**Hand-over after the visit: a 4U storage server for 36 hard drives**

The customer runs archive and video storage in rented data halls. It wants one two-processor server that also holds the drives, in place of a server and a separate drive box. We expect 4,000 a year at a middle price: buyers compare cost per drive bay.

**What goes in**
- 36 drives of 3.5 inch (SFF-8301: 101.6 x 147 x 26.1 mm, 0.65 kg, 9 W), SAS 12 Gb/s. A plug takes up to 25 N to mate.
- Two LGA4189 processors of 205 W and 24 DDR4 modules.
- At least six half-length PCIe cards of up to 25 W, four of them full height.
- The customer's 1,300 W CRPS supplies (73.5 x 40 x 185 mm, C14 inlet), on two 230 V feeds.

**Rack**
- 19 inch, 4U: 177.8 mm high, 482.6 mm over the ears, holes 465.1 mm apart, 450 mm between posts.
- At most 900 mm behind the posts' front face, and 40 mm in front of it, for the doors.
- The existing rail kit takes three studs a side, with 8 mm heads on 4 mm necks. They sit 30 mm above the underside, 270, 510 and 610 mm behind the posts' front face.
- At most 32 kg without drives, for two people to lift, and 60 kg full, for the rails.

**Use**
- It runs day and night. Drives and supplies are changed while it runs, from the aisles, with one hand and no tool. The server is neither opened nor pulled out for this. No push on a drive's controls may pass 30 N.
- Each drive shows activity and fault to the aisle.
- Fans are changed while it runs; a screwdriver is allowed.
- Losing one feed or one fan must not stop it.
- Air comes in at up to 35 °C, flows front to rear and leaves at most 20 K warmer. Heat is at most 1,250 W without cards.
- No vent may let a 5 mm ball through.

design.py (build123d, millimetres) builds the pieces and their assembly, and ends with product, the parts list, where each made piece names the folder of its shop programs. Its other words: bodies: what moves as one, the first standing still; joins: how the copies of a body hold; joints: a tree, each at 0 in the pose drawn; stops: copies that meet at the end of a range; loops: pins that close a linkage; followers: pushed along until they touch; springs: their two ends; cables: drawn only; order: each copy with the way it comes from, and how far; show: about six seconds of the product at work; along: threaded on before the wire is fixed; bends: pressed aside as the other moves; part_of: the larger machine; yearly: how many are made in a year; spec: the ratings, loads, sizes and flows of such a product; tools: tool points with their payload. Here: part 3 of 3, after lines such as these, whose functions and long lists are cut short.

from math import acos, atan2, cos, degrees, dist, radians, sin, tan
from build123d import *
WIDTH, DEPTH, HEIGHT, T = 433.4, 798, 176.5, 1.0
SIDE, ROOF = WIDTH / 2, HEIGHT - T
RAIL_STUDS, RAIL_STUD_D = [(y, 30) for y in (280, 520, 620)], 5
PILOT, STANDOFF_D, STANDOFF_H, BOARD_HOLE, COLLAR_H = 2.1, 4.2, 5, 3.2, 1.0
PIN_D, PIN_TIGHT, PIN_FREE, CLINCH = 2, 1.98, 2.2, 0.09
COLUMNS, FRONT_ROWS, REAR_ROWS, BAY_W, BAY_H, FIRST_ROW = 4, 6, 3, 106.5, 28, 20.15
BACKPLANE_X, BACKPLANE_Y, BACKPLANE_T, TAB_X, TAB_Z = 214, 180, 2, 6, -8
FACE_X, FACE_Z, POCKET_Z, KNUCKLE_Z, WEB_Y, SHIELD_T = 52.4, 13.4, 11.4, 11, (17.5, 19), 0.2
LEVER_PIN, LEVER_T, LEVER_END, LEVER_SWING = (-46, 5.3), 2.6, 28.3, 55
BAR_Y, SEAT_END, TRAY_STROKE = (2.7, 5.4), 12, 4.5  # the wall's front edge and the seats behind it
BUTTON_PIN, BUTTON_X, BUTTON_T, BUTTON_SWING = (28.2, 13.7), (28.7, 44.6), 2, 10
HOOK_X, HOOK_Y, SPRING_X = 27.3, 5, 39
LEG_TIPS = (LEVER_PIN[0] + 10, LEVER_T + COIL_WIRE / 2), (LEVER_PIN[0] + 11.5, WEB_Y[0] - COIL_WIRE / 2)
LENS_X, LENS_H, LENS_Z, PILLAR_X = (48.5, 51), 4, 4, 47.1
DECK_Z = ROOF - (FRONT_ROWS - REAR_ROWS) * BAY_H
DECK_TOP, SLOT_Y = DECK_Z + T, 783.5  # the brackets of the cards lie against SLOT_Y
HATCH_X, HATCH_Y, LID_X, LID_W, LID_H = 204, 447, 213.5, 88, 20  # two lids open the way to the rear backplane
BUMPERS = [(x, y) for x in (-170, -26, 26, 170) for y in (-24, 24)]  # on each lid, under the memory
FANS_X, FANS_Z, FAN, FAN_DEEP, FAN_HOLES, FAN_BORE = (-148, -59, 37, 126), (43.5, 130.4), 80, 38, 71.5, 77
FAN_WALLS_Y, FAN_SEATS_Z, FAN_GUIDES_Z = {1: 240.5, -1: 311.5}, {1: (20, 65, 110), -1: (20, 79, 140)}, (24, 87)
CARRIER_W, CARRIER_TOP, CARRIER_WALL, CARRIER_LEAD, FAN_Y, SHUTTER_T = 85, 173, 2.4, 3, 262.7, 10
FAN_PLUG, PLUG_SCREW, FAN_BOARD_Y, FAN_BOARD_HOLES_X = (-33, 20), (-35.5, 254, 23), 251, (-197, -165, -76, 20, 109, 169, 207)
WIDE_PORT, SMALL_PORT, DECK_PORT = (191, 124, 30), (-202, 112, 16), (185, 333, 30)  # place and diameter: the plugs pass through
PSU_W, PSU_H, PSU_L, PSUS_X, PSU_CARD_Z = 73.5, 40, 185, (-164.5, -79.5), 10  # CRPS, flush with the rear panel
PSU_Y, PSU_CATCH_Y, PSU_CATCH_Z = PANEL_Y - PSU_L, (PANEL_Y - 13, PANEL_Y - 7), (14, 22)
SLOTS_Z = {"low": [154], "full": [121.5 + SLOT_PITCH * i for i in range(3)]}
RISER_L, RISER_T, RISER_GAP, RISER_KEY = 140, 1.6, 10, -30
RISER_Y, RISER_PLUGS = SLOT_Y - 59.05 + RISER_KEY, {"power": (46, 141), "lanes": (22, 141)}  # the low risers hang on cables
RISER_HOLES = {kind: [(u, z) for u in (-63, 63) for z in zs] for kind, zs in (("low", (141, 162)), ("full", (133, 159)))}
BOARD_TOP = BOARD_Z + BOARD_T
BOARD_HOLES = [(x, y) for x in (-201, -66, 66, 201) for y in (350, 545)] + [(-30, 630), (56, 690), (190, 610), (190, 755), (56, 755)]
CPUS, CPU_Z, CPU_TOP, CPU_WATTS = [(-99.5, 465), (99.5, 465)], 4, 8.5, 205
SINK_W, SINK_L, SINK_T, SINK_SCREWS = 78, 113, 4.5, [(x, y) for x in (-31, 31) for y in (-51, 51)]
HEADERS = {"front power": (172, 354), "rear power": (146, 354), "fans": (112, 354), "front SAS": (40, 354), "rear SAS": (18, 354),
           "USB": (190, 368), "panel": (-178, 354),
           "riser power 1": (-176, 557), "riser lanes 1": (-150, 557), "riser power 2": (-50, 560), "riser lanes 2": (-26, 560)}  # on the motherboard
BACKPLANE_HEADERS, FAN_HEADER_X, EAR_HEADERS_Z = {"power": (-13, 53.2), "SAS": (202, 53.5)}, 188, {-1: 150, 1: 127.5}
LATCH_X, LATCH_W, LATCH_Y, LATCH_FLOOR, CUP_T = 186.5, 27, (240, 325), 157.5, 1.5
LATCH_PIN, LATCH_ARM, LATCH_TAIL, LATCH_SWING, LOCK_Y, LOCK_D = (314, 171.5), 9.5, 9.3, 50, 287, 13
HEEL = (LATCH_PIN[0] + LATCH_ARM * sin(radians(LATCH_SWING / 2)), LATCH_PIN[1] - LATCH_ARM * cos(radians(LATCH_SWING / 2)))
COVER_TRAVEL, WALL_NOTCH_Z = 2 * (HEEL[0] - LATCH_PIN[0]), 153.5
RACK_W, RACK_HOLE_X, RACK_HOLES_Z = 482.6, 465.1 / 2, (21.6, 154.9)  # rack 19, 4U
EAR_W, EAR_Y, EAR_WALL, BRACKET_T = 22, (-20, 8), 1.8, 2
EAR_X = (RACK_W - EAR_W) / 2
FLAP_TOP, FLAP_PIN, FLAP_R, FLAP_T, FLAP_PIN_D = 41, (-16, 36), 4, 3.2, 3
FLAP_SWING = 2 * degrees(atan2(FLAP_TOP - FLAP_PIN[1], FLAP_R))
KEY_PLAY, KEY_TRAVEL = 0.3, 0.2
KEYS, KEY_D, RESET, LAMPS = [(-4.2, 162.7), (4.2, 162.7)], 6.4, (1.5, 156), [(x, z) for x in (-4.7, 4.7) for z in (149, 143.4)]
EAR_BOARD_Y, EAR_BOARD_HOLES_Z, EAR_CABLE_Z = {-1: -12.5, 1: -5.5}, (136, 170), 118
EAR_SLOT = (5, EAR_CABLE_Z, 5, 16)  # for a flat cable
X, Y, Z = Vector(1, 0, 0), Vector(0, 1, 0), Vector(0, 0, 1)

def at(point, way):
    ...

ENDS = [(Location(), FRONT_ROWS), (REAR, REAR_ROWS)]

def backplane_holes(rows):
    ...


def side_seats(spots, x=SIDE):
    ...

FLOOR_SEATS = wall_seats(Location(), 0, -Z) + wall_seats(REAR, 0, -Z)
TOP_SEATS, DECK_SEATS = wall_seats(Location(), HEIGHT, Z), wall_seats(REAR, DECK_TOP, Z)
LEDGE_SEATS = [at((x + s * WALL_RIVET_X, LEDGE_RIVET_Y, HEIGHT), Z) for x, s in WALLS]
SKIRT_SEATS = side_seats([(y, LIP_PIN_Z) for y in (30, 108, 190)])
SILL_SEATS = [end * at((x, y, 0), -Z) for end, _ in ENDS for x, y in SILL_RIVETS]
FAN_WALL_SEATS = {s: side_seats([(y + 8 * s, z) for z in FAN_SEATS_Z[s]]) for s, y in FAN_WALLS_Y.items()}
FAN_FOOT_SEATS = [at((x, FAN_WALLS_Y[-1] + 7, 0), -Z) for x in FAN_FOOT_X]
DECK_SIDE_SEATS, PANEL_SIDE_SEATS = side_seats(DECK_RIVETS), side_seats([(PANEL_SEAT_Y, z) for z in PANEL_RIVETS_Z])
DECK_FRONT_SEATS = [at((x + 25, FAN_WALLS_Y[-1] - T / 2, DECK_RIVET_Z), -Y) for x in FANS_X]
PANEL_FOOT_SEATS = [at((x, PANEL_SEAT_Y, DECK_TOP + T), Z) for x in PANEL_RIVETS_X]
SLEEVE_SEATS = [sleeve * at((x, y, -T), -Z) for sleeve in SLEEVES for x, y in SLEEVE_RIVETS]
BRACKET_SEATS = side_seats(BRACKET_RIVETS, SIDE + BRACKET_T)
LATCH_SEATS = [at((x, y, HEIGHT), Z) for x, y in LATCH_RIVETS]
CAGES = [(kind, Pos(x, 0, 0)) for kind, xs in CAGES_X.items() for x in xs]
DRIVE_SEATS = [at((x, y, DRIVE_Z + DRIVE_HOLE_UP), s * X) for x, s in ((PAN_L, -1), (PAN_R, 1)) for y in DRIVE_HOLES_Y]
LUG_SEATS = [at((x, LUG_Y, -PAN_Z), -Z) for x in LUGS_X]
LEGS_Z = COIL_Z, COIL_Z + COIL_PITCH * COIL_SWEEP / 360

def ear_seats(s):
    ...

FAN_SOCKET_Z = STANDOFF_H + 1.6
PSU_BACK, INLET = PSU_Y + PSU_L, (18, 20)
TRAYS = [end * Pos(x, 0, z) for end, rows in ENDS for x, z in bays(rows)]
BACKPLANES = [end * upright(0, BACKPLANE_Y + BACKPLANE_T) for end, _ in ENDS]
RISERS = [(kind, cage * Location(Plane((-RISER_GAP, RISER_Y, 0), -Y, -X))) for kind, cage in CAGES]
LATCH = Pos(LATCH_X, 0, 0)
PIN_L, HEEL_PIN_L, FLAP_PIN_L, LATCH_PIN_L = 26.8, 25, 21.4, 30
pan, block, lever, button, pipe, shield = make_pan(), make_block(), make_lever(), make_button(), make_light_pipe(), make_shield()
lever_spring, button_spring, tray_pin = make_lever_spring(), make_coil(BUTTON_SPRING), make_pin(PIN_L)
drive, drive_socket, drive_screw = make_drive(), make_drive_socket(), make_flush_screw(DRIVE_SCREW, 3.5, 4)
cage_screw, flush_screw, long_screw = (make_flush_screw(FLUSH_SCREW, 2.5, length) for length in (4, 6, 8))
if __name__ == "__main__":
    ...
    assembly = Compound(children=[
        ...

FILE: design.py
        *[place * Pos(0, 0, LENS_Z) * pipe for place in TRAYS],  # Activity light pipe
        *[place * Pos(0, 0, -LENS_Z) * pipe for place in TRAYS],  # Fault light pipe
        *[place * Pos(x, y, -PIN_L / 2) * tray_pin for place in TRAYS for x, y in (LEVER_PIN, BUTTON_PIN)],  # Tray pin
        *[place * lever_spring for place in TRAYS],  # Lever spring
        *[place * at((SPRING_X, BUTTON_T, 0), Y) * button_spring for place in TRAYS],  # Button spring

        *[place * seat * flush_screw for place in TRAYS for seat in LUG_SEATS],  # Flush screw
        *[seat * long_screw for s in (-1, 1) for seat in ear_seats(s)],  # Ear screw
        *[place * drive for place in TRAYS],  # Drive
        *[place * seat * drive_screw for place in TRAYS for seat in DRIVE_SEATS],  # Drive screw
    ])


# The product
def one(name, n=1):
    return f"{name}-{n}"


def some(name, count, first=1):
    return [one(name, first + i) for i in range(count)]


def made(folder, material, finish):
    return {"folder": folder, "material": material, "finish": finish}


def bought(name, finish, material, grams, **more):
    return {"bought": name, "finish": finish, "material": material, "grams": grams, **more}


def thread(d, pitch, start, end, male=True):
    return {"male": male, "d": d, "pitch": pitch, "from": list(start), "to": list(end)}


def screw(name, d, pitch, start, end, grams):
    return bought(name, "zinc steel", "steel", grams, threads=[thread(d, pitch, (0, 0, start), (0, 0, end))])


def put(copies, way, travel=30, **more):
    return {"put": [copies] if isinstance(copies, str) else copies, "from": list(way), "travel": travel, **more}


def along(copies, way):
    """A step for each way in which the seats of these fasteners face."""
    ways = {tuple(round(c) for c in seat.z_axis.direction) for seat in way}
    return [put([c for c, seat in zip(copies, way) if seat.z_axis.direction.dot(Vector(w)) > 0.9], w, 8) for w in sorted(ways)]


def joint(name, kind, on, moves, point, axis, span, **more):
    return {"name": name, "type": kind, "on": on, "moves": moves, "at": list(point), "axis": list(axis), "range": list(span), **more}


STEEL, PLASTIC, ZINC, BLACK = "galvanised steel DX51D", "PC-ABS V0", "zinc steel", "#1c1c1e plastic"
SHEET = ["Tub", "Top plate", "Ledge", "Cover", "Deck", "Deck lid", "Rear panel", "Front fan wall", "Rear fan wall", "Front left wall", "Front divider", "Front right wall",
         "Rear left wall", "Rear divider", "Rear right wall", "Supply sleeve", "Low riser cage", "Full riser cage", "Low slot cover", "Full slot cover",
         "Left ear bracket", "Right ear bracket", "Tray pan"]
MOULDED = ["Tray block", "Tray lever", "Tray button", "Left ear", "Right ear", "Ear flap", "Fan carrier"]
BOARDS = ["Motherboard", "Front backplane", "Rear backplane", "Fan board", "Riser", "Low riser", "Control board", "USB board"]
SUPPLY, SWITCH = "CRPS supply 230 V 1300 W, 12 V out, with C14 inlet, fuse and sprung latch", "tact switch 4.2 x 3.2 x 2.5, 12 V 50 mA"
pieces = {name: made(name.lower().replace(" ", "_"), material, finish) for names, material, finish in (
    (SHEET, STEEL, ZINC), (MOULDED, PLASTIC, BLACK), (BOARDS, "FR4", "#1d6b35 plastic"), (["Sill"], "ABS V0", BLACK), (["Key"], PLASTIC, "white plastic"),
    (["Latch cup", "Latch lever"], "zinc", "nickel"), (["Latch shoe"], "PA6-GF30 V0", BLACK), (["Air duct"], "PC V0", "clear"), (["Sink base"], "copper", "copper"),
    (["Fin stack"], "aluminium 1050-H14", "nickel"), (["Chip sink", "Expander sink", "Regulator sink"], "aluminium 6063-T6", "black anodised aluminium"),
    (["Tray shield", "Lever spring", "Latch catch"], "stainless spring steel 301", "stainless steel"),
    (["Button spring", "Sink spring"], "spring steel", "steel")) for name in names}
pieces["Tray shield"]["flexible"] = pieces["Lever spring"]["flexible"] = pieces["Latch catch"]["flexible"] = True
pieces |= {
    "Activity light pipe": made("light_pipe", "PC", "#2fc44a plastic") | {"set": True},  # both are clear; the colour is their lamp's
    "Fault light pipe": made("light_pipe", "PC", "#e8d83a plastic") | {"set": True},
    **{name: bought(f"countersunk semi-tubular rivet 3 x {grip}", ZINC, "steel", 0.2, set=True)
       for name, grip in (("Cage rivet", 1.8), ("Rivet", 2), ("Long rivet", 2.5), ("Bracket rivet", 3))},
    "Rail stud": bought("self-clinching keyhole stud 8 x 4", "blackened steel", "steel", 1),
    "Cover pin": bought("self-clinching pin 3 x 4", ZINC, "steel", 0.2),
    "Grommet": bought("split grommet 16 x 1", "black rubber", "rubber EPDM", 1),
    "Wide grommet": bought("split grommet 30 x 1", "black rubber", "rubber EPDM", 2),
    "Slot grommet": bought("oblong grommet 5 x 16 x 1", "black rubber", "rubber EPDM", 0.2),
    "Bumper": {"bought": "FOOT 10x3"},
    "EMI finger strip": bought("self-adhesive EMI finger strip 6 x 19 x 80", "stainless steel", "stainless steel", 1.3, flexible=True),
    "EMI gasket": bought("self-adhesive fabric-over-foam EMI gasket 0.8 x 10 x 80", "grey fabric", "foam", 0.2),
    "Push pin": bought("sprung heat sink push pin 3 x 15", BLACK, "PA66", 0.3),
    "Catch rivet": {"bought": "RIVET 2x1.9"},
    "Flap washer": {"bought": "DIN137 M3"},
    "Latch washer": {"bought": "DIN137 M2"},
    "Standoff": {"bought": f"STANDOFF M3x{STANDOFF_H}"},
    "Riser standoff": {"bought": f"STANDOFF M3x{RISER_GAP}"},
    "Socket screw": {"bought": "ISO7045 M3x10"},
    "Board screw": {"bought": "ISO7045 M3x5"},
    "Slot screw": {"bought": "ISO7380 M3x4"},
    "Ear board screw": {"bought": "TAPPING 2.2x6.5"},
    "Plug screw": {"bought": "TAPPING 2.2x6.5"},
    **{f"{name} pin": bought(f"knurled pin {d} x {length}", "steel", "steel", length / 40)
       for name, d, length in (("Tray", PIN_D, PIN_L), ("Heel", PIN_D, HEEL_PIN_L), ("Flap", FLAP_PIN_D, FLAP_PIN_L), ("Latch", PIN_D, LATCH_PIN_L))},
    "Flush screw": screw("thread-forming screw 2.5 x 6, undercut flat head", 2.5, -1.1, -0.6, -6, 0.2),
    "Ear screw": screw("thread-forming screw 2.5 x 8, flat head", 2.5, -1.1, -0.6, -8, 0.3),
    "Cage screw": screw("M2.5 x 4 screw, undercut flat head", 2.5, 0.45, -0.6, -4, 0.2),
    "Drive screw": screw("6-32 x 4 drive screw, undercut flat head, nylon patch", 3.5, 0.794, -0.6, -4, 0.3),
    "Fan screw": screw("thread-forming fan screw 5 x 10", 5, -1.6, 0, -10, 1.5),
    "Sink screw": screw("M4 shoulder screw 5.2 x 21.5", 4, 0.7, -1, -6, 4),
    "Latch screw": screw("M4 x 8 wafer head screw, nylon", 4, 0.7, 0, -8, 0.3) | {"finish": "white plastic", "material": "PA66"},  # can't short the 12 V if dropped
    "Rack screw": screw("M5 x 14 captive panel screw", 5, 0.8, -3, -14, 9) | {"hosted": True},
    "Drive": bought("3.5 inch SAS hard drive 12 V 9 W", "black paint", "aluminium", 650,
                    threads=[thread(3.5, 0.794, (seat * Pos(0, 0, -0.9)).position, (seat * Pos(0, 0, -6)).position, False) for seat in DRIVE_SEATS]),
    "Drive socket": bought("SAS receptacle SFF-8680, 29 contacts", BLACK, "LCP", 3),
    "Chipset": bought("chipset BGA 27 x 27, 15 W", BLACK, "silicon", 5),
    "SAS controller": bought("SAS controller BGA 27 x 27, 8 lanes, 13 W", BLACK, "silicon", 5),
    "Regulator": bought("multiphase power block 12 V to 1.8 V 128 A, loss 8 W", "dark grey plastic", "ferrite", 14),
    "Memory regulator": bought("power block 12 V to 1.2 V 32 A, loss 2 W", "dark grey plastic", "ferrite", 3),
    "Expander": bought("SAS expander BGA 27 x 27, 12 W", BLACK, "silicon", 5),
    "Memory socket": bought("DDR4 DIMM socket, 288 contacts, with latches", "#1f3a7a plastic", "LCP", 8),
    "Memory module": bought("DDR4 RDIMM 3 W", "#14502c plastic", "FR4", 18),
    "Processor socket": bought("LGA4189 socket with bolster plate", "stainless steel", "steel", 160,
                               threads=[thread(4, 0.7, (x, y, CPU_TOP - 1), (x, y, 0), False) for x, y in SINK_SCREWS]),
    "Back plate": bought("LGA4189 back plate with self-adhesive insulator", ZINC, "steel", 160),
    "Processor": bought(f"processor LGA4189 {CPU_WATTS} W", "nickel", "copper", 120, prop=True),
    "Heat pipe": bought("heat pipe 6 x 200", "copper", "copper", 18),
    "Supply": bought(SUPPLY, ZINC, "steel", 950),
    "Supply inlet": bought(SUPPLY, BLACK, "PA66", 8),
    "Supply handle": bought(SUPPLY, ZINC, "steel", 6),
    "Supply latch": bought(SUPPLY, "#c0281e plastic", "spring steel", 1, flexible=True),
    "Supply earth spring": bought(SUPPLY, "stainless steel", "stainless steel", 2, flexible=True),
    "Supply socket": bought("CRPS card-edge socket 2 x 25, 12 V 150 A", BLACK, "LCP", 14),
    "Riser slot": bought("riser card-edge socket 2 x 82", BLACK, "LCP", 9),
    "Card socket": bought("PCIe x16 socket 2 x 82", BLACK, "LCP", 9),
    "VGA port": bought("VGA socket, 15 contacts, right-angle", "#2a5fc0 plastic", "PBT", 8),
    "USB port": bought("USB 3 type A socket, right-angle", "#2a5fc0 plastic", "PBT", 3),
    "RJ45 port": bought("RJ45 socket, shielded, right-angle", "stainless steel", "PBT", 5),
    "Fan": bought("fan 80 x 38 12 V 20 W 100 CFM 600 Pa", BLACK, "PBT", 180),
    "Back-flow shutter": bought("back-flow shutter 80 x 10 with seven gravity flaps", BLACK, "PC-ABS V0", 18),
    "Fan plug": bought("fan plug 8-way 12 V 5 A, blind-mate, with screw ear", BLACK, "PA66", 3),
    "Fan socket": bought("fan header 8-way 12 V 5 A, blind-mate", "white plastic", "PA66", 2),
    "USB socket": bought("USB 3 type A socket, upright", "#2a5fc0 plastic", "PBT", 2),
    "Switch": bought(SWITCH, BLACK, "LCP", 0.1),
    "Switch plunger": bought(SWITCH, BLACK, "LCP", 0.02),
}

bodies, joins, joints, stops, springs, bends, followers, order = {"frame": []}, [], [], [], [], [], [], []
CAGE_WALLS = [[f"{end} left wall-1", *some(f"{end} divider", 3), f"{end} right wall-1"] for end in ("Front", "Rear")]
fitted = {}


def rivets(name, seats, first, second):
    """The next rivets of that name, set through two pieces; second may differ from rivet to rivet."""
    copies = some(name, len(seats), fitted.get(name, 0) + 1)
    fitted[name] = fitted.get(name, 0) + len(seats)
    for i, copy in enumerate(copies):
        joins.extend([[copy, first, "stake"], [copy, second if isinstance(second, str) else second[i * len(second) // len(copies)], "stake"]])
    return along(copies, seats)


def fix(copies, base, how):
    joins.extend([copy, base, how] for copy in copies)
    return copies


cage_rivets = rivets("Cage rivet", FLOOR_SEATS, "Tub-1", CAGE_WALLS[0] + CAGE_WALLS[1])
cage_rivets += rivets("Cage rivet", TOP_SEATS, "Top plate-1", CAGE_WALLS[0]) + rivets("Cage rivet", DECK_SEATS, "Deck-1", CAGE_WALLS[1])
fan_wall_rivets = rivets("Rivet", FAN_WALL_SEATS[-1] + FAN_FOOT_SEATS, "Tub-1", "Rear fan wall-1")
deck_rivets = rivets("Rivet", DECK_SIDE_SEATS, "Tub-1", "Deck-1")
panel_rivets = rivets("Rivet", PANEL_SIDE_SEATS, "Tub-1", "Rear panel-1")
skirt_rivets = rivets("Rivet", SKIRT_SEATS, "Top plate-1", "Tub-1")
ledge_rivets = rivets("Rivet", LEDGE_SEATS, "Top plate-1", "Ledge-1")
panel_rivets += rivets("Rivet", PANEL_FOOT_SEATS, "Deck-1", "Rear panel-1")
sleeve_rivets = rivets("Rivet", SLEEVE_SEATS, "Deck-1", some("Supply sleeve", 2))
sill_rivets = rivets("Long rivet", SILL_SEATS, "Tub-1", some("Sill", 2))
latch_rivets = rivets("Rivet", LATCH_SEATS, "Cover-1", "Latch cup-1")
deck_rivets += rivets("Rivet", DECK_FRONT_SEATS, "Rear fan wall-1", "Deck-1")
bracket_rivets = rivets("Bracket rivet", BRACKET_SEATS, "Tub-1", ["Left ear bracket-1", "Right ear bracket-1"])
catch_rivets = rivets("Catch rivet", [LATCH] * 2, "Latch catch-1", "Latch cup-1")
N_BOARD, N_FAN, N_RISER, N_FRONT, N_REAR = len(BOARD_HOLES), len(FAN_BOARD_HOLES_X), len(RISER_HOLES["full"]), *(len(backplane_holes(rows)) for _, rows in ENDS)
FIRST_BACKPLANE_SCREW = N_BOARD + N_FAN + len(CAGES) * N_RISER + 1

# The shell is riveted while the anvil has room. Each cage is screwed to its backplane on the bench, and slides in from its end
order += [put("Tub-1", Z), *along(fix(some("Rail stud", 6), "Tub-1", "press"), side_seats(RAIL_STUDS)),
          put(fix(some("Standoff", N_FAN, N_BOARD + 1), "Tub-1", "press"), -Z),
          put("Rear fan wall-1", Y, 520), *fan_wall_rivets, put("Front fan wall-1", -Y, 280), *along(some("Cage screw", 6, 17), FAN_WALL_SEATS[1]),
          put(fix(["Grommet-1", "Wide grommet-1"], "Front fan wall-1", "snap"), -Y, 8), put(fix(["Grommet-2", "Wide grommet-2"], "Rear fan wall-1", "snap"), Y, 8),
          *along(fix(some("Slot grommet", 2), "Tub-1", "snap"), side_seats([EAR_SLOT[:2]])),
          put("Left ear bracket-1", -X), put("Right ear bracket-1", X), *bracket_rivets,
          {"group": "top", "steps": [put("Top plate-1", Z), put("Ledge-1", -Z), *ledge_rivets]}, put("@top", Z), *skirt_rivets,
          {"group": "deck", "steps": [put("Deck-1", Z), put(fix(some("Standoff", N_BOARD), "Deck-1", "press"), -Z), put(some("Supply sleeve", 2), Z), *sleeve_rivets]},
          {"put": ["@deck"], "path": [[0, 4, 0], [0, 0, 15], [0, 500, 0]]}, *deck_rivets, put(fix(["Wide grommet-3"], "Deck-1", "snap"), Z, 8)]
for n, (end, way, first, count, sockets) in enumerate((("Front", Y, 0, N_FRONT, some("Drive socket", 24)), ("Rear", -Y, N_FRONT, N_REAR, some("Drive socket", 12, 25))), 1):
    board = f"{end} backplane-1"
    order += [{"group": f"{end} cage", "steps": [put(board, Z), put(fix(sockets, board, "solder"), -way), put(fix([one("Expander", n)], board, "solder"), way),
                                                 put(fix([one("Expander sink", n)], one("Expander", n), "glue"), way),
                                                 put(CAGE_WALLS[n - 1], -way), put(some("Board screw", count, FIRST_BACKPLANE_SCREW + first), way)]},
              put(f"@{end} cage", -way, 260), put(fix(some("Push pin", 2, 2 * n - 1), board, "snap"), way)]
order += cage_rivets
for roof, first, way in (("Top plate-1", 1, -Y), ("Deck-1", 5, Y)):
    order += [put(fix(some("EMI finger strip", 4, first), "Tub-1", "glue") + fix(some("EMI gasket", 4, first), roof, "glue"), way, 40)]
order += [put("Sill-1", -Y), put("Sill-2", Y), *sill_rivets, put("Rear panel-1", Y), *panel_rivets,
          {"group": "fan board", "steps": [put("Fan board-1", Z), put(fix(some("Fan socket", 4), "Fan board-1", "solder"), Z)]},
          {"put": ["@fan board"], "path": [[0, 0, 3], [0, 20, 0], [0, 0, 180]]}, put(some("Board screw", N_FAN, N_BOARD + 1), Z, 8),
          put(some("Deck lid", 2), Z, 110), put(some("Cage screw", 8, 9), Z, 8),
          *[put(fix(some("Bumper", len(BUMPERS), k * len(BUMPERS) + 1), one("Deck lid", k + 1), "glue"), Z) for k in (0, 1)]]

# Motherboard, heat sinks and riser cages
soldered = some("Memory socket", 24) + some("Processor socket", 2) + some("Supply socket", 2) + some("Riser slot", 2)
soldered += some("Regulator", 2) + some("Memory regulator", 2) + ["Chipset-1", "SAS controller-1"]
soldered += ["VGA port-1", "USB port-1"] + some("RJ45 port", 4)
glued = fix(["Chip sink-1"], "Chipset-1", "glue") + fix(["Chip sink-2"], "SAS controller-1", "glue")
glued += [fix([one("Regulator sink", n)], one("Regulator", n), "glue")[0] for n in (1, 2)]
order += [{"group": "motherboard", "steps": [put("Motherboard-1", Z), put(fix(soldered, "Motherboard-1", "solder"), Z), put(glued, Z),
                                            put(fix(some("Back plate", 2), "Motherboard-1", "glue"), -Z)]},
          {"put": ["@motherboard"], "path": [[0, -8, 0], [0, 0, 90]]}, put(some("Board screw", N_BOARD) + some("Socket screw", 8), Z, 12),
          put(some("Memory module", 24), Z, 80), put(some("Processor", 2), Z, 80)]
joins += [[module, socket, "snap"] for module, socket in zip(some("Memory module", 24), some("Memory socket", 24))]
for n in (1, 2):
    base_n, fins_n, pipes = one("Sink base", n), one("Fin stack", n), some("Heat pipe", 4, 4 * n - 3)
    joins += [[base_n, fins_n, "solder"], ["Air duct-1", fins_n, "rests"]]
    joins += [[one("Processor", n), one("Processor socket", n), "rests"]]  # the sink's springs press it down, through a film of paste
    fix(fix(pipes, base_n, "solder"), fins_n, "solder")
    order += [{"group": f"sink {n}", "steps": [put(base_n, Z), put(fins_n, Z), put(pipes, X, 90)]}, put(f"@sink {n}", Z, 80)]
order += [put(some("Sink spring", 8), Z, 70), put(some("Sink screw", 8), Z, 70), put("Air duct-1", Z, 50)]
for n, (kind, _) in enumerate(CAGES):
    name, k, slots = kind.title(), n % 2, len(SLOTS_Z[kind])
    cage = one(f"{name} riser cage", k + 1)
    steps = [put(cage, Z), put(some(f"{name} slot cover", slots, slots * k + 1), -X, 130),
             put(some("Slot screw", slots, sum(len(SLOTS_Z[c]) for c, _ in CAGES[:n]) + 1), -X, 8)]
    riser_n = one("Riser" if kind == "full" else "Low riser", k + 1)
    card_sockets = some("Card socket", slots, sum(len(SLOTS_Z[c]) for c, _ in CAGES[:n]) + 1)
    order += [{"group": f"riser {n}", "steps": [put(riser_n, -X), put(fix(card_sockets, riser_n, "solder"), -X)]}]
    steps += [put(fix(some("Riser standoff", N_RISER, n * N_RISER + 1), cage, "press"), X), put(f"@riser {n}", -X),
              put(some("Board screw", N_RISER, N_BOARD + N_FAN + n * N_RISER + 1), -X, 8)]
    order += [{"group": f"cage {n}", "steps": steps}, {"put": [f"@cage {n}"], "path": [[0, 0, 90]]}]
order += [put(some("Cage screw", 8), Z, 8)]

# Ears
for n, s, side, board in ((1, -1, "Left", "Control board-1"), (2, 1, "Right", "USB board-1")):
    ear, name = f"{side} ear-1", f"flap {n}"
    parts = fix(some("Switch" if s < 0 else "USB socket", 2), board, "solder") + some("Switch plunger", 2 * (s < 0))
    bodies[name] = [one("Ear flap", n)]
    joints += [joint(name, "hinge", "frame", name, (s * EAR_X, *FLAP_PIN), -X, (0, FLAP_SWING), holds_by=[one("Flap washer", n), one("Ear flap", n)])]
    order += [{"group": board, "steps": [put(board, Z), put(parts, -Y)]},
              {"group": ear, "steps": [put(ear, Z), *[put(some("Key", 2), Y)] * (s < 0), put(f"@{board}", Y), put(some("Ear board screw", 2, 2 * n - 1), Y),
                                       put(one("Ear flap", n), -Y), put(one("Flap washer", n), -Y), put(fix([one("Flap pin", n)], ear, "press"), s * X)]},
              put(one("Rack screw", n), -Y), put(f"@{ear}", -Y), put(some("Ear screw", 3, 3 * n - 2), Y, 8)]
for n, (x, z) in enumerate(KEYS, 1):
    bodies[f"key {n}"] = [one("Key", n), one("Switch plunger", n)]  # the key only lies on the plunger, with KEY_PLAY to spare
    joints += [joint(f"key {n}", "slide", "frame", f"key {n}", (x - EAR_X, EAR_Y[0], z), Y, (0, KEY_TRAVEL))]

# Supplies and fans
for n, x in enumerate(PSUS_X, 1):
    name, latch, point = f"supply {n}", f"supply latch {n}", (x, PSU_BACK, DECK_TOP + PSU_H / 2)
    bodies |= {name: [one(part, n) for part in ("Supply", "Supply inlet", "Supply handle", "Supply earth spring")], latch: [one("Supply latch", n)]}
    joints += [joint(name, "slide", "frame", name, point, Y, (0, 210), comes_out=True, after={latch: 2.5}), joint(latch, "slide", name, latch, point, -X, (0, 2.5))]
    stops += [{"joint": name, "at": 0, "between": [one("Supply", n), one("Supply sleeve", n)]}]
    order += [put(bodies[name] + bodies[latch], Y, 215)]

# A fan module lifts out once the cover is off
for n, x in enumerate(FANS_X, 1):
    name, holder, fans, screws = f"fan module {n}", one("Fan carrier", n), some("Fan", 2, 2 * n - 1), some("Fan screw", 8, 8 * n - 7)
    shutters = [fix([one("Back-flow shutter", k)], one("Fan", k), "press")[0] for k in (2 * n - 1, 2 * n)]
    bodies[name] = [holder, *fans, *shutters, *screws, one("Fan plug", n), one("Plug screw", n)]
    joints += [joint(name, "slide", "frame", name, (x, FAN_Y, HEIGHT / 2), Z, (0, 180), comes_out=True, after={"cover": 220}, holds_by="hand")]
    stops += [{"joint": name, "at": 0, "between": [holder, "Tub-1"]}]
    order += [{"group": name, "steps": [put(holder, Z), put(fans, Y, 55), put(screws, -Y), put(shutters, Y),
                                        put(one("Fan plug", n), -Y), put(one("Plug screw", n), -Y)]},
              put(f"@{name}", Z, 180)]

cover_pins = fix(some("Cover pin", 4), "Cover-1", "press")
bodies |= {"shoe": ["Latch shoe-1"], "cover": ["Cover-1", "Latch cup-1", *fix(["Latch pin-1"], "Latch cup-1", "press"), *cover_pins, *latch_rivets[0]["put"],
                                              "Latch catch-1", *some("Catch rivet", 2), *some("Latch washer", 2)],
           "latch": ["Latch lever-1", *fix(["Heel pin-1"], "Latch lever-1", "press")], "lock": ["Latch screw-1"]}
joints += [joint("cover", "slide", "frame", "shoe", (LATCH_X, FAN_WALLS_Y[-1], LATCH_FLOOR), Z, (0, 220), comes_out=True, after={"latch": LATCH_SWING}, holds_by="hand"),
           joint("cover shift", "slide", "shoe", "cover", (LATCH_X, FAN_WALLS_Y[-1], LATCH_FLOOR), Y, (0, COVER_TRAVEL)),
           joint("latch", "hinge", "cover", "latch", (LATCH_X, *LATCH_PIN), -X, (0, LATCH_SWING), after={"lock": 3600}, holds_by=["Latch washer-1", "Latch lever-1"]),
           joint("lock", "screw", "cover", "lock", (LATCH_X, LOCK_Y, HEIGHT), Z, (0, 3600), pitch=0.7, comes_out=True)]
stops += [{"joint": "latch", "at": LATCH_SWING, "between": ["Latch lever-1", "Latch cup-1"]}]
bends += [["Latch catch-1", "Latch lever-1"]]
order += [{"group": "latch lever", "steps": [put("Latch lever-1", Z), put("Heel pin-1", X)]},
          {"group": "latch", "steps": [put("Latch cup-1", Z), put("Latch catch-1", Z), *catch_rivets, put("Latch shoe-1", Z), put("@latch lever", Z),
                                       put(some("Latch washer", 2), Z), put("Latch pin-1", X, 35)]},
          {"group": "cover", "steps": [put("Cover-1", Z), put(cover_pins[:2], -X), put(cover_pins[2:], X)]},
          {"put": ["@cover"], "path": [[0, COVER_TRAVEL, 0], [0, 0, 40]]}, put("@latch", Z), *latch_rivets, put("Latch screw-1", Z)]

# Trays. All 36 slide and have a sprung lever and button; joints and springs are listed for one in front and one at the rear
WORKED = (17, 29)
for n, place in enumerate(TRAYS, 1):
    def spot(x, y, z=0):
        return list((place * Pos(x, y, z)).position)

    rear = n > COLUMNS * FRONT_ROWS
    out, right = (Y, -X) if rear else (-Y, X)
    column = (n - 1 - COLUMNS * FRONT_ROWS) // REAR_ROWS if rear else (n - 1) // FRONT_ROWS
    tray, arm, knob, wall = f"tray {n}", f"lever {n}", f"button {n}", CAGE_WALLS[rear][column]
    pan_n, block_n, shield_n, lever_n, button_n = (one(f"Tray {part}", n) for part in ("pan", "block", "shield", "lever", "button"))
    pipes, pins = fix([one("Activity light pipe", n), one("Fault light pipe", n)], pan_n, "stake"), fix(some("Tray pin", 2, 2 * n - 1), block_n, "press")
    lug_screws, drive_screws, coils = some("Flush screw", 2, 2 * n - 1), some("Drive screw", 4, 4 * n - 3), [one("Lever spring", n), one("Button spring", n)]
    order += [{"group": f"front {n}", "steps": [put(block_n, Z), put(coils, out), put(button_n, out), {"put": [lever_n], "path": [list(right * -1.4), list(out * 30)]},
                                                put(pins, Z), put(shield_n, -out)]},
              {"group": tray, "steps": [put(pan_n, Z), put(pipes, right), put(f"@front {n}", out), put(lug_screws, -Z), put(one("Drive", n), Z),
                                        put(drive_screws[:2], -right), put(drive_screws[2:], right)]}]
    if n not in WORKED:
        continue
    bodies |= {tray: [pan_n, block_n, shield_n, one("Drive", n), *pipes, *pins, *lug_screws, *drive_screws, *coils], arm: [lever_n], knob: [button_n]}
    joints += [joint(tray, "slide", "frame", tray, spot(0, 0), out, (0, 185), comes_out=True, after={arm: LEVER_SWING}),
               joint(arm, "hinge", tray, arm, spot(*LEVER_PIN), -Z, (0, LEVER_SWING), after={knob: BUTTON_SWING}),
               joint(knob, "hinge", tray, knob, spot(*BUTTON_PIN), Z, (0, BUTTON_SWING))]
    stops += [{"joint": tray, "at": 0, "between": [pan_n, wall]}, {"joint": arm, "at": LEVER_SWING, "between": [lever_n, block_n]},
              {"joint": knob, "at": BUTTON_SWING, "between": [button_n, block_n]}]
    springs += [{"copy": coils[0], "from": [arm, spot(*LEG_TIPS[0], LEGS_Z[0])], "to": [tray, spot(*LEG_TIPS[1], LEGS_Z[1])]},
                {"copy": coils[1], "from": [knob, spot(SPRING_X, BUTTON_T)], "to": [tray, spot(SPRING_X, WEB_Y[0])]}]
    bends += [[shield_n, CAGE_WALLS[rear][column + 1]]]
    followers += [{"joint": tray, "between": [lever_n, wall], "pushed": True}]

for numbers, rows, way in ((range(COLUMNS * FRONT_ROWS), FRONT_ROWS, -Y), (range(COLUMNS * FRONT_ROWS, len(TRAYS)), REAR_ROWS, Y)):
    order += [put([f"@tray {n + 1}" for n in numbers if n % rows % 2 == odd], way, 185) for odd in (0, 1)]


# Cables. Each bundle is one cord; a fan's four leads and an ear's flat cable (12.5 x 0.3 at most, without plugs) are two
def cable(d, *stations, body="frame", aside=(0, 0, 0)):
    return {"d": d, "finish": "black rubber", "through": [[body, list(Vector(point) + aside), list(way)] for point, way in stations]}


def leaving(header, high):
    """Up from a header on the motherboard."""
    return (*HEADERS[header], BOARD_TOP + high), Z


def through(port, shift, walls=(-1, 1)):
    return [((port[0] + shift[0], FAN_WALLS_Y[s], port[1] + shift[1]), -Y) for s in walls]


def to_backplane(n, header, high):
    seat = BACKPLANES[n] * Pos(*BACKPLANE_HEADERS[header], -high)
    return seat.position, seat.z_axis.direction


def to_ear(s, high):
    """Flat, between the drive cage and the side, and out through the slot behind the ear."""
    x = s * (SIDE - T - 0.8)
    return [((x, BACKPLANE_Y + 12, EAR_CABLE_Z), -Y), ((x, 9, EAR_CABLE_Z), -Y), ((s * (SIDE + 2), 5, EAR_CABLE_Z), s * X),
            ((s * EAR_X, EAR_BOARD_Y[s] + 1.6 + high, EAR_HEADERS_Z[s]), -Y)]


cables = [cable(8, leaving("front power", 12), *through(WIDE_PORT, (-4, -5)), to_backplane(0, "power", 12)),
          cable(4, leaving("front SAS", 9.5), *through(WIDE_PORT, (-4, 5)), to_backplane(0, "SAS", 9.5)),
          cable(7, leaving("fans", 8.5), *through(WIDE_PORT, (5, -4), [-1]), ((FAN_HEADER_X, FAN_BOARD_Y, FAN_SOCKET_Z + 8.5), -Z)),
          *[cable(1, leaving(name, 4), *through(port, shift), *to_ear(s, 4), aside=Z * lift)
            for name, port, shift, s in (("USB", WIDE_PORT, (5, 5), 1), ("panel", SMALL_PORT, (0, 0), -1)) for lift in (-0.8, 0.8)],
          *[cable(d, leaving(f"rear {name}", high), ((DECK_PORT[0] + u, DECK_PORT[1], DECK_Z), -Z), ((DECK_PORT[0] + u, HATCH_Y - LID_W, DECK_Z - LID_H - 10), Y),
                  to_backplane(1, name, high)) for d, name, high, u in ((6, "power", 12, -4), (4, "SAS", 9.5, 4))]]
for n, (_, riser_place) in enumerate(RISERS[:2], 1):
    for name, high, aside in (("power", 8.5, 4), ("lanes", 9.5, 10)):
        seat = (riser_place * Pos(*RISER_PLUGS[name], RISER_T + high)).position
        cables += [cable(4, leaving(f"riser {name} {n}", high), ((seat.X - aside, PSU_Y - 4, seat.Z), Y), ((seat.X - aside, seat.Y - 12, seat.Z), Y), (seat, X))]
for n, x in enumerate(FANS_X, 1):  # each fan's leads come forward through the guard to the module's plug
    plug = (x + FAN_PLUG[0] + 3, FAN_BOARD_Y - 1, FAN_PLUG[1])
    cables += [cable(1.5, ((x - 34, FAN_Y + 2, z - 16), -Y), ((x - 31, FAN_Y - 4, z - 13), -Y), ((x - 31, FAN_Y - 12, z - 18), -Z), (plug, -Z),
                     body=f"fan module {n}", aside=X * side) for z in FANS_Z for side in (-0.8, 0.8)]

WATTS = 1100
product = {
    "name": "4U 36-bay storage server", "yearly": 4000, "part_of": "19 inch rack",
    "pieces": pieces, "bodies": bodies, "joins": joins, "joints": joints, "stops": stops, "springs": springs, "bends": bends, "followers": followers, "order": order,
    "loops": [{"between": ["shoe", "latch"], "type": "slot", "at": [LATCH_X, *HEEL], "axis": [1, 0, 0], "along": [0, 0, 1]}],
    "cables": cables,
    "show": [{"move": {"key 1": KEY_TRAVEL}, "seconds": 0.2}, {"move": {"key 1": 0}, "light": True, "seconds": 0.4},
             *[{"move": move, "seconds": seconds} for move, seconds in (
                 ({"button 17": BUTTON_SWING}, 0.3), ({"lever 17": LEVER_SWING}, 0.6), ({"tray 17": 150}, 1),
                 ({"tray 17": TRAY_STROKE + 0.3}, 0.8), ({"lever 17": 0}, 0.5), ({"button 17": 0}, 0.2),
                 ({"lock": 3600}, 0.4), ({"latch": LATCH_SWING}, 0.5), ({"cover": 220}, 0.8), ({"fan module 3": 110}, 0.8))]],
    "spec": {"size": [RACK_W, None, HEIGHT], "grams": 50400,  # with 36 drives
             "volts": 230, "watts": WATTS, "air": {"in": [0, -1, 0], "watts": WATTS, "rise": 15},
             "work": [{"drive": "lever 17", "by": "finger", "out": "tray 17", "travel": TRAY_STROKE, "newtons": 25}],  # a SAS plug mates with 25 N at most
             "loads": [{"joint": "lever 17", "newtons": 30}],
             "swap": {"pull": [0, -1, 0], "grip": "Tray lever-17", "release": "button 17", "tools": False},
             "mates": [["Left ear bracket-1", "rack 19 4U"], ["Tray pan-17", "drive 3.5 bay"], ["Drive-17", "drive 3.5"],
                       ["Supply sleeve-1", "CRPS bay"], ["Supply-1", "CRPS"], ["Supply inlet-1", "C14"],
                       ["Fan-1", "fan 80"], ["Fan carrier-1", "fan 80 seat"], ["Memory module-1", "DIMM"], ["Full slot cover-1", "PCIe bracket"]]},
}
